We supply machine builders, who want a six-axis collaborative robot arm to fit on their own stands. It loads and unloads machines beside people, without a fence.

The arm must notice contact along its moving links, and no single fault may blind it. It must hold its load when power fails, and a trapped person must be freed with the drive power off. Users teach it by leading it by hand, with five commands at the tool. Nothing outside may snag a sleeve. Fitters must be able to exchange the failed drive of any one axis on site with hand tools.

Our controller stands apart and holds the tool to 1 m/s. One 12-pin M23 connector brings its supply, data bus, two stop lines and a rescue line.

We take 400 arms a year. The maker is a foundry with its own machine shop. It has no permanent casting dies, and sets at most twelve chills in a mould.

| Target | Value |
|---|---|
| Payload | 10 kg |
| Reach, shoulder axis to tool face | 1300 mm |
| Repeatability | ±0.05 mm |
| Travel | elbow ±160°, other axes ±360° |
| Speed | base and shoulder 120°/s, elbow 180°/s, wrist axes 225°/s |
| Mass without controller | 33 kg at most |
| Protection | IP54 |
| Supply | 48 V; 10 A lasting, 30 A for 2 s |
| Stand | four M8 on a 180 mm square; base within 250 mm square, connector aside |
| Tool face | ISO 9409-1-50-4-M6 |
| Tool electrics | 24 V, 3 A in all; two 8-pin M8 sockets; six inputs, six outputs |

## Design

**What the shoulder has to hold**

The worst steady case is the arm stretched out level with its payload. The payload alone asks 98 N × 1.3 m = 127 N m of the shoulder. For the links I reckon 7.6 kg at 0.25 m, 5.4 at 0.56, 3.5 at 0.8, 3.0 at 1.18 and 1.2 at 1.25, which adds 125 N m. So J2 must hold about 250 N m for as long as anyone likes. The same sum about the elbow gives about 110 N m, and about the wrist bend 13.

I divide the reach into 560 mm of upper arm, 620 of forearm and 120 from the wrist's centre to the tool face. The shoulder axis stands 257 mm above the stand.

**Six drives in three knuckles**

Motors in the base with belts would lighten the arm, but every belt would have to cross the joints before it, and a fitter couldn't exchange one drive alone. I put a complete drive cartridge in each joint. Six separate joint housings would need six castings and six covers. J1 and J2, J3 and J4, and J5 and J6 meet at right angles, so I pair them: three housings hold two cartridges each, under one cap that slants at 45° and opens the rear of both.

The upper arm lies to one side of both shoulder and elbow, so the two side steps cancel and J4 comes back over J1. For the wrist I weigh a straight forearm with offset axes against three axes that meet. With offsets, a roll of J4 also swings the wrist's centre. I let the axes meet, and pay with a forearm that swerves 100 mm aside and carries the wrist from one side.

**Gear, motor and brake**

Repeatability of 0.05 mm at 1300 mm is an angle of 0.04 mrad. A planetary gear with one arcminute of play would give 0.38 mm at the tool. I take strain wave gears, 101 to 1, with frameless motors. At 80% efficiency the large motor's 3.5 N m gives 283 N m; the gear limits that to 281.

| | J1, J2 | J3 | J4 to J6 |
|---|---|---|---|
| Held at rest, N m | 250 (J2) | 110 | 13 (J4, J5) |
| Lasting / peak torque, N m | 281 / 433 | 140 / 204 | 34 / 57 |
| Motor speed needed / rated, rpm | 2020 / 2050 | 3030 / 3050 | 3788 / 3800 |
| Brake × 101, N m | 404 | 202 | 61 |

J1 has no weight to lift, but its bearing and sensor take the arm's whole tilt, so it gets J2's cartridge. Its crossed roller bearing is rated at 580 N m.

J4 is the odd one. Its torque is small, but the forearm and payload tilt it with about 90 N m at rest. The small gear's bearing is rated at 93, which leaves nothing for motion. I keep the small motor and order the gear in a 110 mm bearing for 280 N m.

The brakes are spring-applied discs on the motor shafts. A pin brake would be smaller, but lets the arm drop to the next tooth; a disc holds at any angle.

**Feeling a touch**

Motor current is the cheapest signal for contact. But a gear that loses 20% can hide 56 N m at J2's rated torque, or 43 N at full reach. A force sensor at the tool misses an elbow that hits someone. So every joint has a torque sensor between gear and link: a hub and a rim joined by narrow, deep spokes, which bend under torque and resist tilt. The large one has twelve spokes of 3.5 × 12 mm in tempered 42CrMo4. At 281 N m each carries 281/(12 × 0.046) = 509 N.

Each sensor has two separate gauge bridges, and each joint two encoder rings, one on the motor shaft and one on the output. One processor reads one bridge and the motor's ring, a second reads the others. They compare, and either can stop the joint. Opening either stop line removes torque and drops the brake. The rescue line feeds only logic and brakes, so one chosen joint can be freed with its drive rail dead.

**Links that a sand foundry can make**

The links are closed, curved tubes, which can't be milled in one piece from solid. Without permanent dies, sand casting round a core remains, and it suits 2,800 castings a year. Base, three housings, upper arm, forearm and nose are A356-T6 with walls of mostly 4 mm, milled at their joints and painted.

Strength doesn't set that wall along the tube. Halfway up, the upper arm is an oval of 90 × 120 mm with a section modulus of about 33,000 mm³, so even the gear's peak of 433 N m gives 13 MPa, against about 60 that A356-T6 bears in fatigue. Behind the sensor seats I run the hub's wall on across the tube's mouth, to tie the seat to the tube, and leave a window 40 mm wide for the harness. I have yet to work out the stress at its corners.

The caps and covers carry no load. In 2.5 mm PC-ABS they weigh about a quarter of a 4 mm casting. I mould them, because a formed sheet wouldn't have the 1 mm collars that set the gasket's squeeze at each screw.

The base's foot is 211 mm square, with pockets over its bolts and two flat boxes for connector and access.

**Wires through turning joints**

An outside hose would snag, so all wiring from link to link runs through the hollow shafts. A cable tube turns with each output and keeps the wires off the fast motor shaft. Its bore is 22 mm at J1 and J2, 15 at J3 and 9.5 at J4 to J6. The wires lie loose, tied at one end and gripped in a bush at the other, and twist along the free length between. Each joint has its own lead, and plug pairs under the covers and the floor plate part the trunk.

Two drive boards sit on an aluminium plate under each cap. A plastic cap leads little heat away, so pads take it from the transistors to the plate, which is screwed to lugs in the casting.

Each joint has a lip seal behind a 1.5 mm seam, too narrow for a finger. Silicone foam closes the covers and plates, and an O-ring the tool flange.

**Building and opening it**

Each cartridge is built on the bench. Two go into a housing, followed by sensors, boards and leads, and the knuckle is tested. The base is screwed to J1's sensor from below, through its 156 mm floor opening. Then come upper arm, elbow, forearm, wrist and nose. J4's screws lie deep inside the forearm, so I put an oval window on that axis, where a long driver reaches them. Service runs the other way. Pilots centre each face, pins clock it, and jacking threads lift the sensor off.

**Check against the brief**

- Payload: not shown yet, with its centre up to 150 mm ahead of the tool face. There J2 needs about 267 of its 281 N m, and the wrist bend 28 of its 34. The gears, motors and brakes are ordered to size, and their ratings are estimates until the suppliers confirm them, above all J4's 280 N m. J2's 5% in hand needs a heat run too; if it's lost, J2 needs a larger gear or motor.
- Reach: met, 560 + 620 + 120 = 1300 mm.
- Repeatability: to be tested. One count of a 20-bit ring is 0.008 mm at full reach.
- Travel: to be tested. Software keeps the ranges; there are no stops. A full turn uses an estimated 92% of the twist that J5's wires bear. The elbow's clearance at ±160° needs a trial fit, and near a floor the shoulder can't use its full turn.
- Speed: to be tested. The motors' estimated ratings leave only 0.3 to 1.5% in hand.
- Mass: missed. I add up about 38 kg, 5 over. The sand-cast walls and the six drives make up most of it. I see no cheap way to shed 5 kg, so I ask the buyer: may the arm weigh 38 kg? If not, 5 kg must come off before release, and I have to work out how much of it the walls can give and how much the drives. The model still has the full 38 kg.
- IP54: to be tested.
- Supply: to be tested. Lifting at 1 m/s and full reach takes 250 × 0.77/(0.8 × 48) = 5 A before winding losses; I allow 6, and 3 for brakes, logic and gripper. The one M23 takes every line, but the peak draw isn't worked out, and 30 A would put 15 on supply pins rated at 8, which its maker must allow for 2 s; if not, the drives must hold the peak to 16 A.
- Stand: met; four 10 mm holes lie on a 180 mm square, and the base covers about 218 × 223 mm without its connector.
- Tool face: met, with the standard's threads, circle, recess, locating hole and outer diameter. Four dowel holes also hide the flange's screws. One of them is the standard's, at 45°; a hole at 30° would leave only 0.5 mm of metal beside it. The other three lie at 150°, 210° and 330°, so a tool with the standard's dowel fits in one position only. The screws' heads lie 6 mm down, to leave a dowel its depth. Inside the nose the disc is 70 mm, to cover the openings for J6's sensor screws; where it stands out, it steps down to the standard's 63 mm.
- Tool electrics: a round board in the nose gives each of two sockets 1.5 A, three inputs and three outputs, and reads the five teaching buttons. Its heat at 3 A is to be tested; I expect about 15 K over the nose.
- Exchange of a drive: to be tested. Screws and pilots come apart with hand tools, but the plugs at the drive board are fitted only after a lead is threaded through its tube, so the fitter has to pin them anew. J1's screws are reached from below, so the arm must leave its stand; I still have to plan how its 38 kg are lifted.
- Holding without power: met on the brakes' ratings. J2's brake holds 404 N m for 267, and the others have more in hand.
- Contact sensing and rescue: both are built in; the proof of their safety level is still to come.
- Teaching: the five buttons are in place; the force it takes to lead the arm is to be tested.
- Sleeves: open. The links have no outside wires, but the tool's plugs and cables stand out at the nose and need a guard, which isn't in the model yet.

Two casting and moulding risks remain. The base may hold a small shrinkage void, although it takes all twelve chills, so I'll have the first ones cut open and, if they show one, change the wall there. The elbow cap and hub covers may show slight sink at their screw pockets; if so, the pockets' walls must be thinned.

design.py (build123d, millimetres) builds the pieces and their assembly, and ends with product, the parts list, where each made piece names the folder of its shop programs. Part 1 of 3:

FILE: design.py
"""Six-axis collaborative arm: 10 kg payload, 1300 mm reach, a torque sensor in every joint."""

import math
from functools import cache

from build123d import *


class Sizes:
    """A named set of sizes."""

    def __init__(self, **sizes):
        self.__dict__.update(sizes)


# ---------------------------------------------------------------- axes
SHOULDER_HEIGHT = 257
UPPER_ARM = 560
FOREARM = 620
WRIST = 120
ELBOW_HEIGHT = SHOULDER_HEIGHT + UPPER_ARM

# ---------------------------------------------------------------- shared sizes
WALL = 4  # castings, heat treated to T6 before they are machined
SHELL = 2.5  # mouldings
DRAFT = 1.5
SEAM = 1.5  # gap between two links
GASKET, GASKET_GAP, GASKET_WIDE = 1.5, 1, 4.7  # closed-cell silicone foam: free, squeezed, width
STOP_COLLAR = 5.5  # under a cover at each screw: it sets the gasket's squeeze
LEAD_IN = 0.5
PLAY = 0.03  # a pilot is so much under its H7 bore
SLIDE = 0.08  # the same on the cartridges, the sensors' rims and the tool flange, which are exchanged by hand
FLOAT = 0.02  # play round a bearing that slides in its seat
PRESS, BEARING_FIT = 0.02, 0.01  # interference of a pin or hub, and of a bearing's ring
SLIP, PIN_LEAD = 0.03, 0.3  # the hole that slides over a dowel is reamed so much over; the chamfer of its mouth
BOND = 0.05  # glue gap on a diameter
PITCH = {2: 0.4, 2.5: 0.45, 3: 0.5, 4: 0.7, 5: 0.8, 6: 1}
TAP_DRILL = {2: 1.6, 2.5: 2.05, 3: 2.5, 4: 3.3, 5: 4.2, 6: 5}
CLEAR = {2: 2.4, 2.5: 2.9, 3: 3.4, 4: 4.5, 5: 5.5, 6: 6.6}
HEAD = {2: 3.8, 2.5: 4.5, 3: 5.5, 4: 7, 5: 8.5, 6: 10}  # ISO 4762
HEX_KEY = {2: 1.5, 2.5: 2, 3: 2.5, 4: 3, 5: 4, 6: 5}
UP = (Align.CENTER, Align.CENTER, Align.MIN)
DOWN = (Align.CENTER, Align.CENTER, Align.MAX)

# ---------------------------------------------------------------- drive cartridges
# A cartridge's z is its joint's axis and points to the output; z = 0 is its seat on the housing.
RATIO = 101  # 200 teeth held, 202 teeth turning
MOUNT_SCREWS = 12
SLOTS, POLES = 18, 16
BALL_WIDTH, TAIL_BALL_WIDTH = 7, 4
BALL_Z, BALL_SHOULDER = 1.5, 1.7  # the front bearing stands on a shoulder in the carrier: height and width
CLIP = Sizes(z=BALL_Z + BALL_WIDTH, thick=0.8, wall=2, groove=0.9, deep=0.5)  # retaining ring in front of its inner ring
BEARING_CAP = Sizes(z=10.1, nip=0.1, thick=2, screw=2.5, long=8, thread=6.5)  # it bears on the outer ring, and stands off the carrier by nip
PILOT = 1.5  # depth of the centring steps
SPIGOT = 4  # depth of the two pilots of a sensor: the flange's in its hub, the link's round its rim
TAIL, READER_GAP, FOIL = 4, 2, 0.3
SEAL_CONE = 30  # degrees: the shaft's nose opens the flange seal's lip (DIN 3760)
TRACK_UNDER = 0.1  # a seal's track is so much under the journal (within h11), so that the bearing passes without marking it
TUBE_FIT = 0.04  # interference of the cable tube in the output flange
LINER = Sizes(wall=0.75, long=8, flange=2.5)  # in the cable tube's mouth; its flange keeps the wires off the encoder rings
KEEPER = 3  # two screws keep the gear on its carrier until the cartridge is mounted
BRIDGES = {"A": -1, "B": 1}  # the two gauge bridges, and the side on which their leads leave
PIN_OUT = 0.4  # a dowel stands out by this share of its length
DIAMOND = Sizes(out=3, land=0.35, across=0.7)  # a sensor's pin: its head is shorter than the pilot, and bears on two lands; these two in diameters
KEY_PIN, KEY_OUT = (2.5, 6), 1.3  # diameter and length of the pins that clock stator and rear plate; how far one reaches into the stator's groove
KEY_HOLE = 2.6  # in the rear plate: its spigot alone centres it, and the pin only clocks
STEP = 1  # height of the small pilots inside a cartridge
RELIEF = 0.7  # the sensor's rim stands so far off the output flange
BOARD_THICK, BOARD_HOLE = 1.6, 2.7
STANDOFF = Sizes(m=2.5, across=4.5, stud=4, thread=4, hole=5, short=5, long=8, tall=18)
SENSOR_BOARD = Sizes(d=45, bore=13, pcd=37)
BUSH = Sizes(d=15, lip=1.2, trunk=4.5, wrist=4, tool=3.3)  # the last three: the bundles that it grips


def cartridge(**given):
    """The sizes of one cartridge, with the stations along its axis."""
    s = Sizes(given=given, **given)
    s.kin = s  # the size whose motor and flange it takes
    s.hat_d = given.get("hat_d", s.split_d)  # bore of the flexspline's brim
    s.spoke_d = given.get("spoke_d", s.rim_bore)  # where the spokes end
    s.rim_pin_at = given.get("rim_pin_at", (s.rim_pcd / 2, 180))
    s.race_z = s.plate + s.brim
    s.spline_z = s.race_z + s.race
    s.flange_z = s.spline_z + s.spline
    s.sensor_z = s.flange_z + s.flange
    s.link_z = s.sensor_z + s.sensor
    s.stack_z = -1 - s.winding - s.stack
    s.sleeve_z = s.stack_z - s.winding - 2
    s.brake_z = s.sleeve_z - s.rear
    s.washer_z = s.brake_z + 1
    s.rear_ball_z = s.washer_z + s.washer.high
    s.reader_z = s.brake_z - s.brake_length
    s.ring_z = s.reader_z - 3.5
    s.tail_ball_z = s.reader_z - 0.5
    s.ring_top = s.tail_ball_z - 0.5
    s.tail_z = s.tail_ball_z + TAIL_BALL_WIDTH
    s.flats_z = s.brake_z - 0.5
    s.track_z = CLIP.z + CLIP.groove + s.land
    s.seal_z = s.track_z + 0.5
    s.wave_top = s.flange_z - STEP - 0.5
    s.wave_z = s.wave_top - s.spline
    s.cone_z = s.flange_z - STEP + s.seal_width
    s.nose_top = s.cone_z + round(s.cone / 2 / math.tan(math.radians(SEAL_CONE)) + 0.05, 1)
    s.tube_stop = s.nose_top + 0.5
    s.ring_seat = s.tube_seat - 0.8
    s.cap_pcd, s.cap_d = s.ball_d + 8, s.ball_d + 14
    s.ball_seat = (s.ball_d - BEARING_FIT) / 2
    s.rear_pcd = (s.stator_d + s.sleeve_d) / 2
    s.lead_r = (s.brake_d + s.stator_d) / 4
    return s


# The motor shaft steps down from its two journals: forward to the seal's track, wave (the wave generator's seat) and nose, rearward to the brake's flats and tail.
# land: the journal's length beyond the retaining ring; cone: what the nose's tip is under its diameter; jack: the threads that lift the sensor off. Pins are (diameter, length).
# waist (diameter, width) under the rotor and pocket (depth) in the carrier and rear plate save weight.
# The large motor's air gap, 81 across and 22 long, gives its 3.5 N m at 16 kPa, which a shut joint bears for long.
LARGE = cartridge(name="Large", gear=32, d=142, pcd=132, screw=5, plate=8, brim=4, race=24, split_d=116, teeth_d=81, spline=14, spline_d=110, spline_pcd=100,
                  flange=11, flange_d=113, hub_bore=31, hub_d=78, hub_pcd=64, hub_screw=6, hub_count=12, sensor=12, sensor_d=132, rim_bore=106, rim_pcd=119, rim_screw=6, rim_count=12, link=8,
                  spokes=12, spoke=3.5, spoke_root=2.75, spoke_start=15, gauge=2.5, mount_pin=(5, 12), hub_pin=(6, 12), hub_pin_r=25.5, rim_pin=(8, 12), jack=5, waist=(36, 16), pocket=4.5,
                  stator_d=110, stack=22, winding=6, gap_d=82, rotor_bore=68, sleeve_d=122, rear=6, rear_screw=3, journal=40, ball_d=52,
                  land=3.2, seal_d=47, wave=38, wave_flats=35.5, nose=35, cone=3, nose_seal_d=42, seal_width=4, brake_flats=37, tail=32,
                  shaft_bore=29, tube_d=26, tube_seat=25, tube_bore=22, brake_d=84, brake_length=18, brake_pcd=76, lip_d=156, lip_width=6, ring=12, outlet=7,
                  washer=Sizes(bore=45, thick=0.6, high=2.4, free=4.4))
MEDIUM = cartridge(name="Medium", gear=25, d=110, pcd=102, screw=4, plate=6, brim=3, race=20, split_d=90, teeth_d=64, spline=11, spline_d=86, spline_pcd=77,
                   flange=9, flange_d=88, hub_bore=28, hub_d=61, hub_pcd=49, hub_screw=5, hub_count=12, sensor=10, sensor_d=104, rim_bore=82, rim_pcd=93, rim_screw=5, rim_count=12, link=6,
                   spokes=8, spoke=2.5, spoke_root=2.75, spoke_start=22.5, gauge=2, mount_pin=(4, 12), hub_pin=(4, 10), hub_pin_r=19, rim_pin=(6, 12), jack=4, waist=(29, 12), pocket=3,
                   stator_d=80, stack=20, winding=5, gap_d=56, rotor_bore=40, sleeve_d=92, rear=6, rear_screw=3, journal=30, ball_d=42,
                   land=2.5, seal_d=37, wave=28, wave_flats=26, nose=25, cone=2.5, nose_seal_d=32, seal_width=4, brake_flats=27, tail=24,
                   shaft_bore=21, tube_d=19, tube_seat=18, tube_bore=15, brake_d=66, brake_length=18, brake_pcd=59, lip_d=122, lip_width=4, ring=10, outlet=6,
                   washer=Sizes(bore=35, thick=0.5, high=2, free=3.8))
SMALL = cartridge(name="Small", gear=20, d=90, pcd=84, screw=3, plate=4, brim=2, race=11, split_d=74, teeth_d=51, spline=6, spline_d=70, spline_pcd=62,
                  flange=7, flange_d=71, hub_bore=20, hub_d=42, hub_pcd=32, hub_screw=4, hub_count=8, sensor=8, sensor_d=70, rim_bore=54, rim_pcd=62, rim_screw=3, rim_count=8, link=5,
                  spokes=8, spoke=1.4, spoke_root=1.7, spoke_start=0, gauge=1.2, mount_pin=(3, 8), hub_pin=(3, 8), hub_pin_r=17, rim_pin=(4, 10), jack=3, waist=None, pocket=0,
                  stator_d=60, stack=10, winding=4, gap_d=41, rotor_bore=28, sleeve_d=70, rear=4, rear_screw=2.5, journal=20, ball_d=32,
                  land=1.5, seal_d=26, wave=18.5, wave_flats=17.3, nose=17, cone=2, nose_seal_d=23, seal_width=3, brake_flats=18.3, tail=18,
                  shaft_bore=14, tube_d=13, tube_seat=12, tube_bore=9.5, brake_d=49, brake_length=13, brake_pcd=43, lip_d=98, lip_width=2.5, ring=8, outlet=5,
                  washer=Sizes(bore=26.4, thick=0.4, high=1.6, free=3))
# J4 bears the whole forearm, 90 N m at rest and 240 in a hard stop of J1 and J2. It has the small motor and the full-length gear,
# in a wider bearing for 280 N m. Its sensor's spokes are deeper, and run on between the rim's screws.
LONG = cartridge(**SMALL.given | dict(name="Long", d=110, pcd=104, race=15, split_d=94, hat_d=SMALL.split_d, spline=8.5, lip_d=MEDIUM.lip_d, lip_width=MEDIUM.lip_width,
                                      sensor=14, sensor_d=84, spoke=2, spoke_root=2.75, spoke_d=70, gauge=1.5, rim_screw=4, rim_pin=(4, 10), rim_pin_at=(38, 202.5), link=6))
SPOKE_SLOT, SPOKE_RELIEF = 6, 8  # on J4's sensor: the gap beside a spoke, and the width of the cut that keeps it off the link
RING_RECESS = Sizes(d=82, deep=4)  # under the inner ring of J4's bearing
LONG.kin = SMALL
# Screw lengths; ratings (N m, A) and masses (g) of the bought units. gear is the limit for the mean torque in the high-torque series, gear_peak that for starts and stops, tilt that of its bearing.
# Gears, motors, brakes, encoders, joint seals and the large wave washer are ordered to these sizes; their figures are estimated from stock units
LARGE.lengths = dict(mount=45, keeper=30, spline=30, hub=16, rim=20, rear=12, brake=25, reader=30)
MEDIUM.lengths = dict(mount=40, keeper=25, spline=25, hub=12, rim=16, rear=12, brake=25, reader=30)
SMALL.lengths = dict(mount=25, keeper=16, spline=16, hub=10, rim=12, rear=10, brake=16, reader=25)
LONG.lengths = SMALL.lengths | dict(mount=30, keeper=20, spline=20, hub=16, rim=16)
LARGE.rating = Sizes(motor=3.5, motor_peak=10, amps=15, rpm=2050, gear=281, gear_peak=433, tilt=580, brake=4, wire="AWG16", bearing=61808)
MEDIUM.rating = Sizes(motor=1.8, motor_peak=5, amps=12, rpm=3050, gear=140, gear_peak=204, tilt=258, brake=2, wire="AWG16", bearing=61806)
SMALL.rating = Sizes(motor=0.5, motor_peak=1.4, amps=4.5, rpm=3800, gear=34, gear_peak=57, tilt=93, brake=0.6, wire="AWG22", bearing=61804)
LONG.rating = Sizes(**vars(SMALL.rating) | dict(tilt=280))
LARGE.grams = dict(flexspline=235, circular=430, wave=370, outer=900, inner=925, stator=632, windings=265, rotor=248, balls=(33, 7), brake=430, disc=30, rings=(34, 9), reader=9, seals=(6, 4, 30))
MEDIUM.grams = dict(flexspline=118, circular=197, wave=185, outer=442, inner=434, stator=345, windings=130, rotor=165, balls=(26, 4), brake=255, disc=19, rings=(27, 6), reader=7, seals=(4, 3, 14))
SMALL.grams = dict(flexspline=55, circular=76, wave=67, outer=161, inner=164, stator=100, windings=48, rotor=46, balls=(18, 3), brake=97, disc=8, rings=(21, 4), reader=4, seals=(3, 2, 5))
LONG.grams = SMALL.grams | dict(flexspline=110, circular=108, wave=95, outer=278, inner=438)
EFFICIENCY = 0.8

# ---------------------------------------------------------------- boards
# A drive board has its origin in the middle of its plate, and lies to one side of the plate's cable slot.
PLATE_SLOT, BOARD_PLATE, TIE_BAR = 18, 3, 5
TIE_POST = Sizes(d=8, high=7, waist=6.5, groove=4, screw=10)  # wider than its bar, so that the wires stay off the plate's edge
HEAT_PAD = Sizes(at=(28.5, 29), long=22, wide=16, thick=5.5)  # between the half bridges and the plate
POWER_DRIVE = Sizes(name="Large drive board", long=108, wide=48, corner=16, holes=[(-50, 13), (50, 13), (-36, 53), (36, 53)])
WRIST_DRIVE = Sizes(name="Small drive board", long=92, wide=39, corner=12, holes=[(-42, 24), (42, 13), (-32, 44), (14, 44)])
ENCODER_SOCKET, SENSOR_SOCKET = 10.1, -0.8  # along the cable slot
# the sockets' pins, in order
BUS_PINS = ["+48V", "+48V", "CANH", "STO_A", "-", "GND", "GND", "CANL", "STO_B", "RESCUE"]
WRIST_BUS = ["VWRIST", "GND"] * 3 + ["CANH", "CANL", "STO_A", "STO_B", "-", "RESCUE"]
TOOL_BUS = ["VTOOL", "GND"] * 3 + ["CANH", "CANL"]
MOTOR_PINS, BRAKE_PINS = ["U", "V", "W"], ["COIL", "BRAKE"]
ENCODER_PINS = ["+3V3", "SCK_A", "MISO_A", "GND", "MISO_B", "SCK_B", "+3V3_B"]
SENSOR_PINS = ["+3V3", "SDA_A", "SCL_A", "GND", "SCL_B", "SDA_B", "+3V3_B"]
GAUGE_PINS = {"A": ["+3V3", "SENSE_AN", "SENSE_AP", "GND"], "B": ["+3V3_B", "SENSE_BN", "SENSE_BP", "GND"]}
tool_pins = lambda first: [f"{way}{first + k}" for way in ("IN", "OUT") for k in range(3)] + [f"+24V_{first // 3 + 1}", "GND"]
LARGE.board, MEDIUM.board, SMALL.board, LONG.board = POWER_DRIVE, POWER_DRIVE, WRIST_DRIVE, WRIST_DRIVE
TOOL_BOARD = Sizes(d=52, bore=10, notch=7)
TOOL_PAD = Sizes(x=-19, long=10, wide=18, thick=4, gap=3.5)  # between the tool board's 24 V converter and a boss in the nose
# the tall parts that sink into that pad: (place, body)
CONVERTER, CATCH_DIODE, INLET_CAPACITOR, OUTLET_CAPACITOR = ((-19, 0), (5, 7.5, 2)), ((-13.4, 7), (7.2, 4.2, 2)), ((-20, 5.4), (4.2, 1.8, 1.4)), ((-12.5, -6), (4.2, 1.8, 1.4))

# ---------------------------------------------------------------- knuckle housings
# A housing lies with its barrels along -x and -y and its cap between +x and +y; z = 0 is its parting.
BARREL_X = Plane((0, 0, 0), x_dir=(0, 1, 0), z_dir=(-1, 0, 0))
BARREL_Y = Plane((0, 0, 0), x_dir=(1, 0, 0), z_dir=(0, -1, 0))
SLANT = Plane((0, 0, 0), x_dir=(-1, 1, 0), z_dir=(1, 1, 0))
# r: outside; seam and seat: from where the two axes meet
J1 = Sizes(name="J1", size=LARGE, plane=BARREL_Y, r=86, seam=110, seat=110)
J2 = Sizes(name="J2", size=LARGE, plane=BARREL_X, r=91, seam=115, seat=115)
J3 = Sizes(name="J3", size=MEDIUM, plane=BARREL_X, r=79, seam=114, seat=114)
J4 = Sizes(name="J4", size=LONG, plane=BARREL_Y, r=66, seam=100, seat=100)
J5 = Sizes(name="J5", size=SMALL, plane=BARREL_X, r=54, seam=78, seat=78)
J6 = Sizes(name="J6", size=SMALL, plane=BARREL_Y, r=55.5, seam=46.5, seat=33.5)
JOINTS = (J1, J2, J3, J4, J5, J6)
SEAL_SKIRT = Sizes(d=102, long=3, gap=0.75)  # it carries the nose's seal into the wrist housing
SEAL_DEPTH = {J4: 6, J5: 7}  # with these and the skirt, the wrist's lips run near the middle of the bearings' outer rings
SEAM_BANDS, BAND_LINE = {J1: (10, 230), J2: (12, 230), J4: (8, 360)}, Sizes(wide=1, deep=0.4)  # a fine line runs round these barrels: distance from the seam, degrees
# bowl, hollow: (radius, height along the cap's axis, corner radius); face: the cap's seat; shelf, lug: where the board plate is screwed on
SHOULDER = Sizes(name="Shoulder", joints=(J1, J2), face=28, mouth=98, blend=28, collar=None, shelf=12, lug=(14, 86), bars=(-14, 14),
                 bowl=[(110, 18, 40), (101, -22, 90), (72, -58, 30), (0, -62)], hollow=[(98, 19), (104.5, 14), (97.3, -20, 85), (70, -54, 26), (0, -58)])
ELBOW = Sizes(name="Elbow", joints=(J3, J4), face=24, mouth=73, blend=8, collar=None, shelf=4, lug=(12, 64), bars=(-14, 14),
              bowl=[(84, -41, 8), (66, -62), (0, -62)], hollow=[(73, 15), (80, 10), (80, -39, 4), (64, -58), (0, -58)])
WRIST_KNUCKLE = Sizes(name="Wrist", joints=(J5, J6), face=26, mouth=62, blend=5, collar=[(74, 12, 2), (66, 5), (0, 5)], shelf=26, lug=(10, 53), bars=(8, 36),
                      bowl=[(67, -33, 8), (48, -50), (0, -50)], hollow=[(62, -31, 4), (46, -45), (0, -45)])
KNUCKLES = (SHOULDER, ELBOW, WRIST_KNUCKLE)
CORE_ROUND = 3
STOCK = 2  # on cast faces that are machined
STEP_BACK = 3  # the J5 barrel is cut back so far from the nose
LUG_THICK, LUG_EDGE = 10, 5
CAP_RIM = 11  # metal behind a cap's seat, where a barrel runs into it

# ---------------------------------------------------------------- caps and covers
# r, top_r: at the seat and at the shoulder, which lies at rim; pockets: (from, to in degrees, inner radius); screws: degrees on screw_r
quarters = lambda *angles: [a + 90 * k for k in range(4) for a in angles]
four_pockets = lambda start, end, r: [(a + start, a + end, r) for a in quarters(0)]
SHOULDER.cap = Sizes(r=110, top_r=108.5, rim=12, corner=9, apex=40, pockets=four_pockets(9, 81, 97), screw_r=103.5, screws=quarters(15, 45, 75))
ELBOW.cap = Sizes(r=84, top_r=82, rim=16, corner=8, apex=41, pockets=four_pockets(-31, 31, 74), screw_r=79, screws=quarters(-26, 26))
WRIST_KNUCKLE.cap = Sizes(r=74, top_r=61.5, rim=48, corner=4, apex=59.5, pockets=[(-42, -35, 67), (-32.5, 19, 66), (161, 212.5, 66), (215, 222, 67)], waist=(80, 65),
                          screw_r=70, screws=[-26, 13, 167, 206])
J2.cover = Sizes(r=81, top_r=79.5, rim=13, corner=8, apex=19, pockets=four_pockets(41, 49, 72), screw_r=76.5, screws=quarters(45))
J3.cover = Sizes(r=62, top_r=60.5, rim=12, corner=8, apex=17, pockets=four_pockets(39, 51, 53), screw_r=57.5, screws=quarters(45))
J5.cover = Sizes(r=46, top_r=44, rim=10, corner=6, apex=30, pockets=four_pockets(37, 53, 37), screw_r=41.5, screws=quarters(45))
POCKET_CORNER = 2.5
INSIDE_ROUND = 1.2  # half the wall, in the corners where a cap's walls meet
GATE_BAND = 1.2  # a cap's rim stands upright so far, for the mould's gate
COVER_SCREW, COVER_THREAD, WEB_THREAD = 3, 7, 8.5  # the last runs out behind a web
COVER_LAND = 10  # width of a cover's seat
OVAL = Sizes(a=78, b=42, high=6.5, pocket=8.5, land=(15, 11), screws=[(66.5, 16.5), (21, 36.3)], x=2, y=-230, slant=35, boss=24, blend=12)

# ---------------------------------------------------------------- long links
# hub: (radius, distance from the cartridge's seat, corner radius) out to the cover's seat
J2.hub = [(91, 38, 150), (81.5, 88, 60), (81, 112)]
J3.hub = [(79, 30, 50), (62.5, 70, 12), (62, 84)]
J5.hub = [(54, 17, 30), (46.5, 34, 10), (46, 43)]
# (height over J2, middle in x, half width in x, half width in y)
UPPER_ROWS = [(20, -172, 47, 74), (60, -174.5, 49.5, 79), (94, -176.5, 48.5, 75), (120, -175, 47, 69), (151, -171, 46, 65), (202, -162, 45, 62), (253, -156, 45, 60),
              (302, -153, 45, 60), (351, -151, 44, 61), (399, -150, 43, 64), (435, -152, 41, 67), (466, -154, 38, 69), (505, -157, 36, 67), (545, -157, 34, 58)]
UPPER_BLEND = 16
HUB_WINDOW = 40  # width of the harness's way from a hub into the upper arm's tube
PILOT_COLLAR = Sizes(top=2.5, foot=4, faced=3.5, faced_in_nose=1.5)  # widths of the ring that centres a link on its sensor
# (distance from J3, middle in x, half width, half height, fullness of the +x side)
FORE_ROWS = [(80, 0, 66, 66, 2), (102, 0, 66, 66, 2), (130, -2, 64, 65, 2), (165, -15, 59, 61, 2.2), (195, -31, 53, 55, 2.7), (228, -49, 48, 48.5, 3), (260, -67, 43, 43, 2.8),
             (291, -84, 38, 39.5, 2.4), (330, -95, 34, 36, 2.1), (380, -100, 33, 34, 2), (440, -101, 31, 33, 2), (500, -101, 27, 34, 2), (555, -100, 20, 37, 2), (605, -99, 18, 40, 2)]
FORE_BLEND = 8
CABLE_SLOT = Sizes(r=38, long=18, wide=7, deep=12)
TIE_MOUNT = Sizes(side=12.5, high=4, pad=20, plane=Plane((-93.5, -235, 0), x_dir=(0.4, 1, 0), z_dir=(1, -0.4, 0)))  # facing the window
WINDOW = Plane((OVAL.x, OVAL.y, 0), x_dir=(math.sin(math.radians(OVAL.slant)), math.cos(math.radians(OVAL.slant)), 0),
               z_dir=(math.cos(math.radians(OVAL.slant)), -math.sin(math.radians(OVAL.slant)), 0))
# each cartridge's seat, in the frame of the link that it turns
J1.on_link = Plane((0, 0, SHOULDER_HEIGHT - J1.seat), x_dir=(1, 0, 0), z_dir=(0, 0, -1))
J2.on_link = Plane((-J2.seat, 0, 0), x_dir=(0, 0, 1), z_dir=(-1, 0, 0))
J3.on_link = Plane((-J3.seat, 0, UPPER_ARM), x_dir=(0, 0, -1), z_dir=(-1, 0, 0))
J4.on_link = BARREL_Y.offset(J4.seat)
J5.on_link = Plane((-J5.seat, -FOREARM, 0), x_dir=(0, 1, 0), z_dir=(-1, 0, 0))
J6.on_link = Plane.XY.offset(J6.seat)

# ---------------------------------------------------------------- base
FOOT, FOOT_THICK, FOOT_CORNER, FOOT_PITCH, FOOT_HOLE = 211, 11, 19, 180, 10
SKIRT, SKIRT_CORNER, WAIST_Z, WAIST_R, WAIST_FLAT = 207, 44, 75, 100, 94
BOLT_POCKET = 72  # the corner pockets begin here, in x and y
STEP_POCKET = (91, -56, 29)
PADS = [(-70, 26), (70, 26)]  # pads on the +x edge: middle, length
PAD_OUT, PAD_HIGH, FRONT_PAD = 2.5, 6, 20
SIDE_BOX = Sizes(face=109, wide=76, high=50, shoulder=41, corner=9, window=(40, 18, 28), room=40, screws=[(-29, 35), (29, 35)])
REAR_BOX = Sizes(face=109, wide=136, high=84, shoulder=84, corner=22, window=(84, 36, 39), room=74, screws=[(-54, 20), (54, 20), (-54, 62), (54, 62)])
PLATE = 3
COUNTERSINK = 6.7  # for the side plate's flush screws, ISO 10642 M3
BOX_WALL, WINDOW_ROUND = 6, 7
ARM_SOCKET = Sizes(neck=20, behind=12, pcd=13, inner_pcd=5)  # M23, 12 pins
FOOT_PINS = Sizes(d=6, deep=8, pcd=196)  # H7, for the two pins that locate the arm on its stand
REBATE = 4.5  # round each opening of the base, for its gasket
FLOOR = Sizes(d=180, mouth=156, pcd=172, deep=5.5, thick=2, ring=14)
EARTH = Sizes(r=62, angle=270, screw=4, long=8, washer=0.9)

# ---------------------------------------------------------------- nose and tool flange; z runs from J5 along J6
NOSE = Sizes(r=48.5, shoulder=103, face=114, face_r=37, lean=-2, flat=40, ridge=42.5, scoop=(50, 68), round=4, room=35, front=101, front_bore=18)
FLANGE = Sizes(d=70, boss=63, pcd=50, recess=31.5, recess_deep=6, thread=6, dowel=6, thread_deep=7.5, let_in=6, pin=4, screw=3, sunk=9)  # boss (h8), threads and recess: ISO 9409-1-50-4-M6
FLANGE_DOWELS = (45, 150, 210, 330)  # the first is the standard's; the others are this arm's own, and off its 90 degree pattern, so that a tool fits in one position only
FLANGE_SEAL = Sizes(cord=1.5, deep=1.15, wide=2, z=109.2)  # O-ring in the nose's bore
FLANGE_PINS, PIN_LENGTH, PIN_HOLE = (60, 240), 10, 4.5  # a round pin and a diamond pin
ACCESS, SIDE_HOLE = 6.5, 18
TOOL_SOCKETS = Sizes(z=93, across=8, face=47, thread=8, pitch=0.5, spot=13, behind=7, pcd=4)
BUTTON = Sizes(z=88.5, d=15, proud=0.8)
KEY = Sizes(seat=3, skin=1.2, rim=1.3, squeeze=0.4, groove=16.2, barb=1.2, stem=6, gap=0.6, switch_shift=16)  # a button's inside; gap: to its switch
LONG_STEM, SHORT_STEM = 22.5, 13
# (direction, distance of its face, shift along that face, stem)
BUTTONS = [(0, 49.5, 0, LONG_STEM), (60, 40, -17, LONG_STEM), (-60, 40, 17, LONG_STEM), (60, 40, 0, SHORT_STEM), (-60, 40, 0, SHORT_STEM)]


# ================================================================ features
def polar(r, angle):
    return r * math.cos(math.radians(angle)), r * math.sin(math.radians(angle))


def bolt_circle(pcd, count, start=0):
    return [polar(pcd / 2, start + 360 * k / count) for k in range(count)]


def mirrored(x, y):
    return [(x, y), (-x, y), (-x, -y), (x, -y)]


def chamfered(points):
    """An outline in which each corner (r, z, c) is broken by c."""
    out = []
    for before, (r, z, *c), after in zip(points[-1:] + points[:-1], points, points[1:] + points[:1]):
        for other in (before, after) if c else ():
            k = c[0] / math.dist(other[:2], (r, z))
            out.append((r + (other[0] - r) * k, z + (other[1] - z) * k))
        if not c:
            out.append((r, z))
    return out


def outline(points, plane):
    """A closed outline on a plane; a corner (x, y, r) is rounded by r."""
    with BuildSketch(plane) as shape:
        with BuildLine():
            Polyline(*[p[:2] for p in points], close=True)
        make_face()
        for x, y, *radius in points:
            if radius:
                fillet(shape.vertices().sort_by_distance((x, y, 0))[0], radius[0])
    return shape.sketch


def through_axis(plane):
    return Plane(plane.origin, x_dir=plane.x_dir, z_dir=-plane.y_dir)


def spin(points, plane=Plane.XY, mode=Mode.ADD):
    """Revolves the half section (r, z) about the plane's normal."""
    revolve(outline(points, through_axis(plane)), Axis(plane.origin, plane.z_dir), mode=mode)


def ring(outer_d, inner_d, z0, z1, plane=Plane.XY, mode=Mode.ADD):
    spin([(inner_d / 2, z0), (outer_d / 2, z0), (outer_d / 2, z1), (inner_d / 2, z1)], plane, mode)


def drilled(plane, points, d, depth):
    """Holes that go in against the plane's normal."""
    with Locations(plane), Locations(*points):
        Cylinder(d / 2, depth, align=DOWN, mode=Mode.SUBTRACT)


def drill_depth(m, depth):
    return depth + 3 * PITCH[m]


def tapped(plane, points, m, depth):
    """Blind threads, drilled three pitches deeper."""
    drilled(plane, points, TAP_DRILL[m], drill_depth(m, depth))
    drilled(plane, points, m, depth)


def reamed(plane, points, d, depth):
    """Blind pin holes, drilled a little deeper."""
    drilled(plane, points, round(d) - 0.2, depth + 1)
    drilled(plane, points, d, depth)


def pin_seat(pin, out=None):
    """Diameter and depth of the hole that a dowel is pressed into."""
    return pin[0] - PRESS, pin[1] - (out or PIN_OUT * pin[1]) + 0.3


def slip_holes(plane, points, pin, depth):
    """Reamed and chamfered holes that slide over a dowel."""
    mouth = (pin[0] + SLIP) / 2 + PIN_LEAD
    drilled(plane, points, pin[0] + SLIP, depth)
    with Locations(plane), Locations(*points):
        Cone(0, mouth, mouth, align=DOWN, mode=Mode.SUBTRACT)


def level(z):
    return Plane.XY.offset(z)


def underside(z, plane=Plane.XY):
    return Plane(plane.offset(z).origin, x_dir=plane.x_dir, z_dir=-plane.z_dir)


def face_off(plane, reach, stock=0):
    """Removes what lies beyond a machined face. With stock it is the face as cast, drafted to both sides of the plane's x."""
    lean = reach * math.tan(math.radians(DRAFT)) if stock else 0
    side = Plane(plane.origin, x_dir=plane.y_dir, z_dir=plane.x_dir)
    ridge = [(0, stock + lean)] if stock else []
    extrude(outline([(-reach, stock), *ridge, (reach, stock), (reach, 90), (-reach, 90)], side), reach, both=True, mode=Mode.SUBTRACT)


def sharp_edges(part):
    rims = [(face, set(face.edges())) for face in part.faces()]
    normals = lambda edge: [face.normal_at(edge @ 0.5) for face, rim in rims if edge in rim]
    return [edge for edge in part.edges() if len(pair := normals(edge)) == 2 and pair[0].get_angle(pair[1]) > 2.5]


def creases(part):
    """The edges along which two curved bodies run into each other."""
    sharp = []
    for edge in part.edges().filter_by(lambda e: e.geom_type in (GeomType.BSPLINE, GeomType.ELLIPSE)):
        sides = [f for f in part.faces() if edge in f.edges()]
        if len(sides) == 2 and all(f.geom_type != GeomType.PLANE for f in sides):
            sharp.append(edge)
    return sharp


# ================================================================ outer forms of the castings
def housing_skin(k, stock=0):
    with BuildPart() as skin:
        for j in k.joints:
            ring(2 * j.r, 0, 0, j.seam + 30, j.plane)
            if j in SEAM_BANDS:
                add(band_line(j), mode=Mode.SUBTRACT)
        spin([(0, k.face + 60), (k.bowl[0][0], k.face + 60), *k.bowl], SLANT)
        fillet(creases(skin.part), k.blend)
        if k.collar:
            spin([(0, k.face + 50), (k.collar[0][0], k.face + 50), *k.collar], SLANT)
        for j in k.joints:
            face_off(j.plane.offset(j.seam), j.r + (STEP_BACK if j is J6 else 12), stock)
        face_off(SLANT.offset(k.face), k.cap.r + 4, stock)
    return skin.part


def band_line(j):
    """A cast vee beside a seam. On the shoulder it ends where the blend from the other barrel begins."""
    back, sweep = SEAM_BANDS[j]
    z, start = j.seam - back, Plane(j.plane.location * Rot(0, 0, -sweep / 2))
    vee = [(j.r - BAND_LINE.deep, z), (j.r + BAND_LINE.deep, z - BAND_LINE.wide), (j.r + BAND_LINE.deep, z + BAND_LINE.wide)]
    with BuildPart() as line:
        revolve(outline(vee, through_axis(start)), Axis(start.origin, start.z_dir), sweep)
    return line.part


def hub_skin(j):
    """A link's hub, long at both ends until it is faced off."""
    spin([(0, -30), (j.r, -30), *j.hub[:-1], (j.hub[-1][0] - 0.5, j.hub[-1][1] + 30), (0, j.hub[-1][1] + 30)], j.on_link)


def mouth_z(j):
    return j.seam + SEAM - j.seat - SEAL_SKIRT.long * (j is J6)


def joint_seal_z(j):
    return mouth_z(j) + SEAL_DEPTH.get(j, 0)


def cover_seat(j):
    return j.on_link.offset(j.hub[-1][1])


def upper_tube(wall=0):
    with BuildPart() as tube:
        for z, x, half_x, half_y in UPPER_ROWS:
            with BuildSketch(Plane((x, 0, z))):
                Ellipse(half_x - wall, half_y - wall)
        loft()
    return tube.part


def upper_arm_skin(stock=0):
    with BuildPart() as skin:
        add(upper_tube())
        for j in (J2, J3):
            hub_skin(j)
        fillet(creases(skin.part), UPPER_BLEND)
        for j in (J2, J3):
            face_off(underside(mouth_z(j), j.on_link), j.r + 14, stock)
            face_off(cover_seat(j), j.cover.r + 14, stock)
    return skin.part


def fore_tube(wall=0):
    with BuildPart() as tube:
        for before, (y, x, half_x, half_z, full), after in zip(FORE_ROWS[:1] + FORE_ROWS, FORE_ROWS, FORE_ROWS[1:] + FORE_ROWS[-1:]):
            across = half_x - wall * math.hypot(1, (after[1] - before[1]) / (after[0] - before[0]))
            power = lambda value, side: math.copysign(abs(value) ** (2 / full if side > 0 else 1), value)
            with BuildSketch(Plane((x, -y, 0), x_dir=(1, 0, 0), z_dir=(0, -1, 0))):
                with BuildLine():
                    Spline(*[(across * power(c, c), (half_z - wall) * power(s, c)) for c, s in bolt_circle(2, 16, 180)], periodic=True)
                make_face()
        loft()
    return tube.part


def oval_boss():
    """The raised seat of the oval cover."""
    with BuildPart() as boss:
        for depth in (-8, OVAL.boss):
            with BuildSketch(WINDOW.offset(-depth)):
                Ellipse(OVAL.a + 1 + depth / 2, OVAL.b + 0.5 - depth / 40)
        loft()
    return boss.part


def forearm_skin(stock=0):
    with BuildPart() as skin:
        add(fore_tube())
        hub_skin(J5)
        fillet(creases(skin.part), FORE_BLEND)
        add(oval_boss())
        fillet(ShapeList(creases(skin.part)).sort_by_distance(WINDOW.origin)[0], OVAL.blend)
        face_off(WINDOW, OVAL.a + 10, stock)
        face_off(underside(mouth_z(J4), J4.on_link), J4.r + 2, stock)
        face_off(underside(mouth_z(J5), J5.on_link), J5.r + 8, stock)
        face_off(cover_seat(J5), J5.cover.r + 8, stock)
    return skin.part


def box_outline(box, plane, grow=0):
    """A box on the base's side, seen from outside: upright sides and a flat or arched top."""
    half = box.wide / 2 + grow
    lean = box.shoulder * math.tan(math.radians(DRAFT))
    with BuildSketch(plane) as shape:
        with BuildLine():
            sides = Polyline((lean - half, box.shoulder + grow), (-half, 0), (half, 0), (half - lean, box.shoulder + grow))
            if box.high > box.shoulder:
                ThreePointArc(sides @ 1, (0, box.high + grow), sides @ 0)
            else:
                Line(sides @ 1, sides @ 0)
        make_face()
        fillet(shape.vertices().group_by(Axis.Y)[-1], box.corner)
    return shape.sketch


SIDE_BOX.plane = Plane.YZ.offset(SIDE_BOX.face)
REAR_BOX.plane = Plane((0, REAR_BOX.face, 0), x_dir=(-1, 0, 0), z_dir=(0, 1, 0))


def base_skin(stock=0):
    top = SHOULDER_HEIGHT - J1.seam - SEAM + stock
    with BuildPart() as skin:
        with BuildSketch(level(FOOT_THICK - 1)):
            RectangleRounded(SKIRT, SKIRT, SKIRT_CORNER)
        with BuildSketch(level(WAIST_Z)):
            RectangleRounded(2 * WAIST_R - 4, 2 * WAIST_R - 4, WAIST_R - 4)
        loft()
        with BuildSketch(Plane.XZ):  # flared neck
            with BuildLine():
                flare = ThreePointArc((WAIST_R - 2.2, WAIST_Z), (J1.r + 3, WAIST_Z + 38), (J1.r, top - stock))
                Polyline(flare @ 1, *[(J1.r - stock / 30, top)] * bool(stock), (0, top), (0, WAIST_Z), flare @ 0)
            make_face()
        revolve(axis=Axis.Z)
        with BuildSketch(level(WAIST_Z)):  # four flats over the waist
            with PolarLocations(WAIST_FLAT + 10, 4):
                Rectangle(20, 90)
        extrude(amount=50, taper=-DRAFT, mode=Mode.SUBTRACT)
        with BuildSketch(level(FOOT_THICK - 2)):  # pockets over the four bolts
            with Locations(*mirrored(BOLT_POCKET + 30, BOLT_POCKET + 30)):
                RectangleRounded(60, 60, 8)
        extrude(amount=90, taper=-DRAFT, mode=Mode.SUBTRACT)
        x, y, z = STEP_POCKET
        with BuildSketch(level(FOOT_THICK - 2)):
            with Locations((x + 3, (y - BOLT_POCKET) / 2)):
                RectangleRounded(22, BOLT_POCKET + y + 1, 2)
        extrude(amount=z - FOOT_THICK + 2, taper=DRAFT)
        with BuildSketch(level(z)):
            with Locations((x + 20, y - 20)):
                RectangleRounded(44, 40, 4)
        extrude(amount=70, taper=-DRAFT, mode=Mode.SUBTRACT)
        with BuildSketch(level(-stock)):
            RectangleRounded(FOOT, FOOT, FOOT_CORNER)
        extrude(amount=FOOT_THICK + stock, taper=DRAFT)
        with BuildSketch(level(-stock)):  # pads on two edges
            for middle, length in PADS:
                with Locations((FOOT / 2, middle)):
                    Rectangle(2 * PAD_OUT, length)
            with Locations((0, -FOOT / 2)):
                Rectangle(FRONT_PAD, 2 * PAD_OUT)
        extrude(amount=PAD_HIGH + stock, taper=DRAFT)
        for box in (SIDE_BOX, REAR_BOX):
            add(base_box(box, stock))
    return skin.part


def base_box(box, stock):
    lean = box.high * math.tan(math.radians(DRAFT)) if stock else 0
    with BuildPart() as boss:
        extrude(box_outline(box, box.plane.offset(stock + lean)), BOLT_POCKET - 16 - box.face - stock - lean)
        if stock:
            extrude(boss.faces().sort_by(Axis.Z)[0], stock)
            split(bisect_by=Plane(box.plane.from_local_coords((0, -stock, stock + lean)), z_dir=box.plane.z_dir + Vector(0, 0, lean / box.high)), keep=Keep.BOTTOM)
    return boss.part


def nose_skin(stock=0):
    root, (rise, flat) = J6.seam + SEAM, NOSE.scoop
    lean = math.tan(math.radians(DRAFT - 0.3))
    with BuildPart() as skin:
        spin([(0, root - STOCK), (J6.r + STOCK / 8, root - STOCK), (NOSE.r - 2.5, NOSE.shoulder + 20), (0, NOSE.shoulder + 20)])
        for angle, out in [(a, NOSE.flat) for a in (60, 120, 240, 300)] + [(90, NOSE.ridge), (270, NOSE.ridge)]:
            side = Plane((0, 0, 0), x_dir=(*polar(1, angle), 0), z_dir=(*polar(1, angle - 90), 0))
            scoop = [(J6.r + 4, rise - 2), (out + (BUTTON.z - flat) * lean, flat, 14), (out - 40 * lean, BUTTON.z + 40), (J6.r + 4, BUTTON.z + 40)]
            extrude(outline(scoop, side), J6.r, both=True, mode=Mode.SUBTRACT)
        slope = (NOSE.r - NOSE.face_r) / (NOSE.face - NOSE.shoulder)
        spin([(0, 0), (80, 0), (80, NOSE.face - (80 - NOSE.face_r - 2) / slope), (NOSE.face_r + 2 - STOCK * slope, NOSE.face + STOCK), (0, NOSE.face + STOCK)],
             Plane((NOSE.lean, 0, 0)), Mode.INTERSECT)
        fillet([e for e in sharp_edges(skin.part) if root < (e @ 0.5).Z < NOSE.face + STOCK - 0.1], NOSE.round)
        ring(3 * J6.r, 0, root - stock, NOSE.face + stock, mode=Mode.INTERSECT)
        if stock:
            extrude(skin.faces().sort_by(Axis.Z)[0], SEAL_SKIRT.long, taper=-DRAFT)
        else:
            ring(SEAL_SKIRT.d, 0, root - SEAL_SKIRT.long, root)
    return skin.part


# ================================================================ caps and covers
def dome(c, inset=0):
    """A cap's body, or with an inset the room in it."""
    with BuildPart() as body:
        with BuildSketch(Plane.XZ) as half:
            with BuildLine():
                sides = Polyline((0, c.apex - inset), (0, 0), (c.r - inset, 0), (c.r - inset - 0.04, GATE_BAND), (c.top_r - inset, c.rim - 0.7 * inset))
                TangentArc(sides @ 0, sides @ 1, tangent=(1, 0))
            make_face()
            fillet(half.vertices().sort_by_distance((c.top_r, c.rim, 0))[0], c.corner - inset)
        revolve(axis=Axis.Z)
        for start, end, r in c.pockets:  # screw pockets in the rim
            with BuildSketch(level(SHELL - 1.2 * inset)) as pocket:
                Polygon((0, 0), *[polar(c.r + 20, start + (end - start) * k / 3) for k in range(4)], align=None)
                Circle(r, mode=Mode.SUBTRACT)
                fillet([pocket.vertices().sort_by_distance((*polar(r, a), 0))[0] for a in (start, end)], POCKET_CORNER)
                if inset:
                    offset(amount=inset)
            extrude(amount=c.apex, taper=-DRAFT, mode=Mode.SUBTRACT)
        if hasattr(c, "waist"):  # oval over a round flange
            with BuildPart(mode=Mode.SUBTRACT):
                ring(2 * c.r + 30, 0, SHELL - 1.2 * inset, c.apex)
                for z in (-1, c.apex + 1):
                    with BuildSketch(level(z)):
                        Ellipse(*[half - inset - z * math.tan(math.radians(DRAFT)) for half in c.waist])
                loft(mode=Mode.SUBTRACT)
        if inset:  # where the pockets' walls meet the crown
            corners = [edge for edge in sharp_edges(body.part) if max((edge @ t).Z for t in (0, 1)) > GATE_BAND + 0.1 or abs((edge % 0.5).Z) > 0.5]
        else:  # and where they stand on their floors
            corners = [edge for edge in body.edges() if all(abs((edge @ t).Z - SHELL) < 0.01 for t in (0, 0.5, 1)) and (edge @ 0.5).length < c.r - 0.8]
        fillet(corners, INSIDE_ROUND)
    return body.part


def cap_screws(c):
    return [polar(c.screw_r, a) for a in c.screws]


def moulded_holes(points):
    """Each screw clamps its collar onto the casting."""
    with Locations(level(-GASKET_GAP)), Locations(*points):
        Cone(STOP_COLLAR / 2 - 0.05, STOP_COLLAR / 2, GASKET_GAP, align=UP)
        Cone(CLEAR[COVER_SCREW] / 2, CLEAR[COVER_SCREW] / 2 + 0.07, GASKET_GAP + SHELL, align=UP, mode=Mode.SUBTRACT)


def make_cap(c):
    with BuildPart() as cap:
        add(dome(c))
        add(dome(c, SHELL), mode=Mode.SUBTRACT)
        moulded_holes(cap_screws(c))
    return cap.part


OVAL_SCREWS = [p for x, y in OVAL.screws for p in mirrored(x, y)]


def oval_dome(inset=0):
    lean, high = math.tan(math.radians(2 * DRAFT)), OVAL.high - inset
    with BuildPart() as body:
        for z in (0, high):
            with BuildSketch(level(z)):
                Ellipse(OVAL.a - inset - z * lean, OVAL.b - inset - z * lean)
        loft()
        fillet(body.edges().sort_by(Axis.Z)[-1], 3 - inset)
        for x, y in mirrored(OVAL.land[0] + 50, OVAL.land[1] + 50):  # screw pockets in the rim
            for z in (SHELL - 1.2 * inset, OVAL.high + 1):
                grow = inset + (z - SHELL) * lean
                with BuildSketch(level(z)):
                    with Locations((x, y)):
                        Rectangle(100 + 2 * grow, 100 + 2 * grow)
                    Ellipse(OVAL.a - OVAL.pocket - grow, OVAL.b - OVAL.pocket - grow, mode=Mode.SUBTRACT)
            loft(ruled=True, mode=Mode.SUBTRACT)
    return body.part


def make_oval_cover():
    with BuildPart() as cover:
        add(oval_dome())
        add(oval_dome(SHELL), mode=Mode.SUBTRACT)
        moulded_holes(OVAL_SCREWS)
    return cover.part


# ================================================================ where the links stand
SHOULDER.at = Location((0, 0, SHOULDER_HEIGHT), (90, 0, 0))
ELBOW.at = Pos(0, 0, ELBOW_HEIGHT)
WRIST_KNUCKLE.at = Pos(0, -FOREARM, ELBOW_HEIGHT)
UPPER_AT = Pos(0, 0, SHOULDER_HEIGHT)
FORE_AT = ELBOW.at
NOSE_AT = WRIST_KNUCKLE.at * BARREL_Y.location
for knuckle in KNUCKLES:
    knuckle.cap.at = knuckle.at * SLANT.offset(knuckle.face).location
    for joint in knuckle.joints:
        joint.knuckle, joint.at = knuckle, knuckle.at * joint.plane.offset(joint.seat).location
for joint, link_at in ((J2, UPPER_AT), (J3, UPPER_AT), (J5, FORE_AT)):
    joint.cover.at = link_at * cover_seat(joint).location
OVAL.at = FORE_AT * WINDOW.location
ON_GASKET = Pos(0, 0, GASKET_GAP)


# ================================================================ castings: cored rooms and machined faces
def mount_holes(s):
    return bolt_circle(s.pcd, MOUNT_SCREWS, 15)


def rim_holes(s):
    return bolt_circle(s.rim_pcd, s.rim_count, 180 / s.rim_count)


def mount_pins(s):
    return [polar(s.pcd / 2, 180)]


def rim_pins(s, turn=0):
    r, angle = s.rim_pin_at
    return [polar(r, angle + turn)]


def link_pins(j):
    """The sensor's dowel in the link's frame, which at J3 lies a quarter turn from the cartridge's."""
    return rim_pins(j.size, -90 * (j is J3))


def mouth_r(s):
    return s.d / 2 + 2


def housing_room(k, past=1):
    with BuildPart() as room:
        spin([(0, k.face + past), (k.mouth, k.face + past), *k.hollow], SLANT)
        for j in k.joints:
            with BuildPart():
                spin([(0, 0), (j.r - WALL, 0), (j.r - WALL, j.seat - j.size.ring, CORE_ROUND), (0, j.seat - j.size.ring)], j.plane)
                face_off(SLANT.offset(k.face - CAP_RIM), j.r + 40)
        for j in k.joints:  # end walls that carry the cartridges
            ring(2 * j.r - 3, 0, j.seat - j.size.ring, j.seam + 40, j.plane, Mode.SUBTRACT)
            face_off(j.plane.offset(j.seam - WALL), 2 * j.r)
        for j in k.joints:
            s, bore, end = j.size, j.size.sleeve_d / 2 - STOCK, j.seam - j.seat + past
            mouth = [(bore, STOCK), (mouth_r(s) - 1.5, STOCK), (mouth_r(s) + 1, 3 * STOCK), (mouth_r(s) + 1, end)] if j.seat < j.seam else [(bore, end)]
            spin([(0, s.brake_z - 4), (bore + 4, s.brake_z - 4, CORE_ROUND), (bore + 4, -s.ring - 2), (bore, -s.ring - 0.5), *mouth, (0, end)], j.plane.offset(j.seat))
        with BuildSketch(SLANT.offset(k.shelf - LUG_THICK)):  # two lugs for the board plate
            with Locations(*[(0, side * (k.lug[1] - LUG_EDGE + 20)) for side in (1, -1)]):
                RectangleRounded(2 * (k.lug[0] + LUG_EDGE), 40, LUG_EDGE)
        extrude(amount=LUG_THICK + STOCK, mode=Mode.SUBTRACT)
    return room.part


def lug_seat(k):
    """Width, depth and corner radius of the milled seat on a lug."""
    return 2 * (k.lug[0] + LUG_EDGE + 3), 2 * LUG_EDGE + 8, 6.5

def make_housing(k):
    with BuildPart() as housing:
        add(housing_skin(k))
        add(housing_room(k), mode=Mode.SUBTRACT)
        for j in k.joints:
            s, seat = j.size, j.plane.offset(j.seat)
            spin([(0, -s.ring - 2), (s.sleeve_d / 2, -s.ring - 2), (s.sleeve_d / 2, -LEAD_IN), (s.sleeve_d / 2 + LEAD_IN, 0), (mouth_r(s) - 1, 0), (mouth_r(s) - 1, 20), (0, 20)], seat, Mode.SUBTRACT)
            if j is J6:
                ring(SEAL_SKIRT.d + 2 * SEAL_SKIRT.gap, 0, j.seam - SEAL_SKIRT.long, j.seam + 1, j.plane, Mode.SUBTRACT)
            tapped(seat, mount_holes(s), s.screw, s.ring + 1)
            reamed(seat, mount_pins(s), *pin_seat(s.mount_pin))
        if k.shelf < k.face:
            wide, deep, corner = lug_seat(k)
            with BuildSketch(SLANT.offset(k.shelf)):
                with Locations(*[(0, side * (k.lug[1] + LUG_EDGE - deep / 2)) for side in (1, -1)]):
                    RectangleRounded(wide, deep, corner)
            extrude(amount=STOCK + 1, mode=Mode.SUBTRACT)
        tapped(SLANT.offset(k.shelf), mirrored(*k.lug), COVER_SCREW, COVER_THREAD)
        tapped(SLANT.offset(k.face), cap_screws(k.cap), COVER_SCREW, COVER_THREAD)
    return housing.part


def web_faces(s):
    """The two cast faces of the web to which a sensor is screwed."""
    return s.link_z - STOCK, s.link_z + s.link + PILOT


def pilot_collar(s):
    """The cast ring in which a sensor's pilot is bored, from its outer foot to the web's bore: it has stock on its face and in its bore."""
    r, front, top = s.sensor_d / 2, web_faces(s)[0], s.link_z - SPIGOT - STOCK
    return [(r + PILOT_COLLAR.foot, front), (r + PILOT_COLLAR.top, top), (r - STOCK, top), (r - STOCK - 0.2, front), (s.rim_bore / 2, front)]


def pilot_face_r(j):
    return j.size.sensor_d / 2 + (PILOT_COLLAR.faced_in_nose if j is J6 else PILOT_COLLAR.faced)


def hub_radius(j, z):
    corners = [(j.r, -30), *j.hub]
    (r0, z0, *_), (r1, z1, *_) = next(pair for pair in zip(corners, corners[1:]) if pair[1][1] >= z)
    return r0 + (r1 - r0) * (z - z0) / (z1 - z0)


def hub_room(j, past):
    s, (front, back), seat = j.size, web_faces(j.size), j.hub[-1][1]
    inside, lip = lambda z: (hub_radius(j, z) - WALL, z), joint_seal_z(j) + s.lip_width + 3
    collar = pilot_collar(s)
    web = [(*inside(collar[1][1]), 2), *collar[2:]] if j is J5 else [(*inside(front), 2), *collar]
    wall = [inside(lip + 5)] if j is J5 else [inside(lip + 3), (j.r - WALL, j.hub[0][1], j.hub[0][2] - WALL)]
    points = [(0, mouth_z(j) - past), (mouth_r(s), mouth_z(j) - past), (mouth_r(s), lip), *wall, *web]
    if seat > back:
        points += [(s.rim_bore / 2, back), (*inside(back), CORE_ROUND), inside(seat - 11), (j.cover.r - COVER_LAND + 1, seat - 8)]
    spin([*points, (points[-1][0], seat + past), (0, seat + past)], j.on_link)


def head_seat_r(j):
    return EARTH.r + 6 if j is J1 else (j.size.rim_pcd + HEAD[j.size.rim_screw]) / 2 + 0.75


def hub_machining(j, head_seat=True):
    """Seal bore, sensor pilot, dowel hole, screw holes and the seat of their heads."""
    s, z, (front, back) = j.size, mouth_z(j), web_faces(j.size)
    floor, face = joint_seal_z(j) + s.lip_width, s.link_z - SPIGOT
    spin([(0, z - 1), (s.lip_d / 2 + LEAD_IN + 1, z - 1), (s.lip_d / 2, z + LEAD_IN), (s.lip_d / 2, floor), (0, floor)], j.on_link, Mode.SUBTRACT)
    spin(chamfered([(0, face - STOCK - 0.5), (pilot_face_r(j), face - STOCK - 0.5), (pilot_face_r(j), face), (s.sensor_d / 2, face, LEAD_IN), (s.sensor_d / 2, s.link_z), (0, s.link_z)]),
         j.on_link, Mode.SUBTRACT)
    drilled(j.on_link.offset(back + 1), rim_holes(s), CLEAR[s.rim_screw], back - front + 1)
    slip_holes(underside(s.link_z, j.on_link), from_below(link_pins(j)), s.rim_pin, back - s.link_z + 1)
    if head_seat:
        ring(2 * head_seat_r(j), 0, s.link_z + s.link, back + 1, j.on_link, Mode.SUBTRACT)


def upper_arm_room(past=1):
    tube = upper_tube(WALL)
    with BuildPart() as room:
        add(tube)
        for j in (J2, J3):  # behind the web the hub's wall runs on across the tube's mouth, and ties the web to the tube
            (front, back), seat = web_faces(j.size), j.hub[-1][1]
            spin([(0, front), (hub_radius(j, (front + back) / 2), front), (j.cover.r, seat), (0, seat)], j.on_link, Mode.SUBTRACT)
        fillet(creases(room.part), CORE_ROUND)
        for j in (J2, J3):
            with BuildPart():  # the harness's window in that wall
                with BuildSketch(Plane(j.on_link.origin, x_dir=j.on_link.y_dir, z_dir=j.on_link.x_dir)):
                    with Locations((0, web_faces(j.size)[1] + HUB_WINDOW / 2)):
                        RectangleRounded(HUB_WINDOW, HUB_WINDOW, CORE_ROUND)
                extrude(amount=j.r)
                add(tube, mode=Mode.INTERSECT)
            spin([(0, 0), (j.r - WALL - 2, 0), *[(r - WALL - 2, z) for r, z, *_ in j.hub], (0, j.hub[-1][1])], j.on_link, Mode.SUBTRACT)
            hub_room(j, past)
    return room.part


def make_upper_arm():
    with BuildPart() as arm:
        add(upper_arm_skin())
        add(upper_arm_room(), mode=Mode.SUBTRACT)
        for j in (J2, J3):
            hub_machining(j)
            tapped(cover_seat(j), cap_screws(j.cover), COVER_SCREW, COVER_THREAD)
    return arm.part


def forearm_room(past=1):
    s, back = J4.size, web_faces(J4.size)[1]
    collar, lip = pilot_collar(s)[2:], joint_seal_z(J4) + s.lip_width + 3
    with BuildPart() as room:
        add(fore_tube(WALL))
        ring(3 * J4.r, 0, -40, lip, J4.on_link, Mode.SUBTRACT)
        spin([*reversed(collar), (J4.r - 14, collar[0][1], 8), (J4.r + 8, collar[0][1] - 2), (J4.r + 8, back + 6), (J4.r - 18, back, 8), (s.rim_bore / 2, back)], J4.on_link, Mode.SUBTRACT)
        ring(2 * mouth_r(s), 0, mouth_z(J4) - past, lip + 1, J4.on_link)
        with BuildSketch(WINDOW):  # frame of the window
            Ellipse(OVAL.a + 2, OVAL.b + 2)
        extrude(amount=-COVER_LAND, mode=Mode.SUBTRACT)
        with BuildSketch(WINDOW.offset(past)):
            Ellipse(OVAL.a - COVER_LAND + 1, OVAL.b - COVER_LAND + 1)
        extrude(amount=-past - OVAL.boss + 4)
        with BuildPart():  # the way from the window to the sensor screws, for a driver with a blade of 200
            with Locations(J4.on_link.offset(back + 1)), Locations(*rim_holes(s)):
                Cylinder(HEAD[s.rim_screw] / 2 + 0.75, 2 * OVAL.a, align=UP)
            split(bisect_by=WINDOW.offset(past), keep=Keep.BOTTOM)
        spin([(0, 0), (TIE_MOUNT.pad / 2, 0), (TIE_MOUNT.pad / 2 + 3, -3), (0, -3)], TIE_MOUNT.plane, Mode.SUBTRACT)  # flat for the tie mount
        ring(2 * (J5.cover.r - WALL - 3), 0, 0, J5.hub[-1][1], J5.on_link, Mode.SUBTRACT)
        ring(2 * J5.r, 0, 0, joint_seal_z(J5) + SMALL.lip_width + 3, J5.on_link, Mode.SUBTRACT)  # the seal's seat runs on across the tube's mouth
        hub_room(J5, past)
    return room.part


def make_forearm():
    with BuildPart() as arm:
        add(forearm_skin())
        add(forearm_room(), mode=Mode.SUBTRACT)
        hub_machining(J4)
        hub_machining(J5, head_seat=False)
        with BuildSketch(cover_seat(J5)):  # the harness dives into the tube here
            with Locations((CABLE_SLOT.r, 0)):
                SlotOverall(CABLE_SLOT.long, CABLE_SLOT.wide, rotation=90)
        extrude(amount=-CABLE_SLOT.deep, mode=Mode.SUBTRACT)
        tapped(cover_seat(J5), cap_screws(J5.cover), COVER_SCREW, WEB_THREAD)
        tapped(WINDOW, OVAL_SCREWS, COVER_SCREW, COVER_THREAD)
    return arm.part


def base_room(past=1):
    s, top = LARGE, J1.on_link.origin.Z
    upper, lower = (top - z for z in web_faces(s))
    top -= mouth_z(J1)
    lip, collar = top - s.lip_width - 3, [(r, J1.on_link.origin.Z - z) for r, z in pilot_collar(s)]
    with BuildPart() as room:
        spin([(0, top + past), (mouth_r(s), top + past), (mouth_r(s), lip), (J1.r - WALL, lip - 4), (J1.r - 2, WAIST_Z + 36), (WAIST_FLAT - WALL, upper, 4), *collar,
              (s.rim_bore / 2, lower), (WAIST_R - 7, lower, 4), (SKIRT / 2 - 6, FLOOR.ring, 4), (FLOOR.mouth / 2, FLOOR.ring), (FLOOR.mouth / 2, -past), (0, -past)])
        with BuildPart():  # the skirt is cored out beside the bolt pockets
            with BuildSketch(level(FLOOR.ring + 1)):
                RectangleRounded(SKIRT - 14, SKIRT - 14, SKIRT_CORNER)
            with BuildSketch(level(lower - 4)):
                RectangleRounded(2 * WAIST_R - 18, 2 * WAIST_R - 18, WAIST_R - 24)
            loft()
            with Locations(*mirrored(BOLT_POCKET + 24, BOLT_POCKET + 24), (STEP_POCKET[0] + 22, STEP_POCKET[1] - 24)):
                Box(60, 60, WAIST_Z, align=UP, mode=Mode.SUBTRACT)
        for box in (SIDE_BOX, REAR_BOX):
            with BuildPart():
                with BuildSketch(box.plane.offset(-BOX_WALL)):
                    with Locations((0, (FLOOR.ring + box.room) / 2)):
                        RectangleRounded(box.wide - 14, box.room - FLOOR.ring - 1, WINDOW_ROUND)
                extrude(amount=-36)
                drilled(box.plane, box.screws, 2 * LUG_EDGE, LUG_THICK)  # bosses for the plate's screws
                ring(2 * WAIST_R - 7, 0, lower, upper, mode=Mode.SUBTRACT)
    return room.part


def box_window(box, plane=Plane.XY, grow=0):
    wide, high, middle = box.window
    with BuildSketch(plane) as window:
        with Locations((0, middle)):
            RectangleRounded(wide + 2 * grow, high + 2 * grow, WINDOW_ROUND + grow)
    return window.sketch


def make_base():
    with BuildPart() as base:
        add(base_skin())
        add(base_room(), mode=Mode.SUBTRACT)
        hub_machining(J1)
        tapped(J1.on_link.offset(LARGE.link_z + LARGE.link), [polar(EARTH.r, EARTH.angle)], EARTH.screw, LARGE.link + STOCK + 1)
        drilled(level(FOOT_THICK), mirrored(FOOT_PITCH / 2, FOOT_PITCH / 2), FOOT_HOLE, FOOT_THICK)
        ring(FLOOR.d + 1, 0, 0, FLOOR.deep, mode=Mode.SUBTRACT)
        ring(FLOOR.mouth + 2 * REBATE, 0, 0, FLOOR.deep + GASKET_GAP, mode=Mode.SUBTRACT)
        reamed(underside(0), bolt_circle(FOOT_PINS.pcd, 2, 90), FOOT_PINS.d, FOOT_PINS.deep)
        tapped(underside(FLOOR.deep), bolt_circle(FLOOR.pcd, 4, 45), COVER_SCREW, COVER_THREAD)
        for box in (SIDE_BOX, REAR_BOX):
            extrude(box_window(box, box.plane), -BOX_WALL - 1, mode=Mode.SUBTRACT)
            extrude(box_window(box, box.plane, REBATE), -GASKET_GAP, mode=Mode.SUBTRACT)
            tapped(box.plane, box.screws, COVER_SCREW, COVER_THREAD)
    return base.part


HEAT_BOSS_Z = J6.seat + SMALL.link_z + STANDOFF.short + STANDOFF.long + 2 * BOARD_THICK + TOOL_PAD.gap
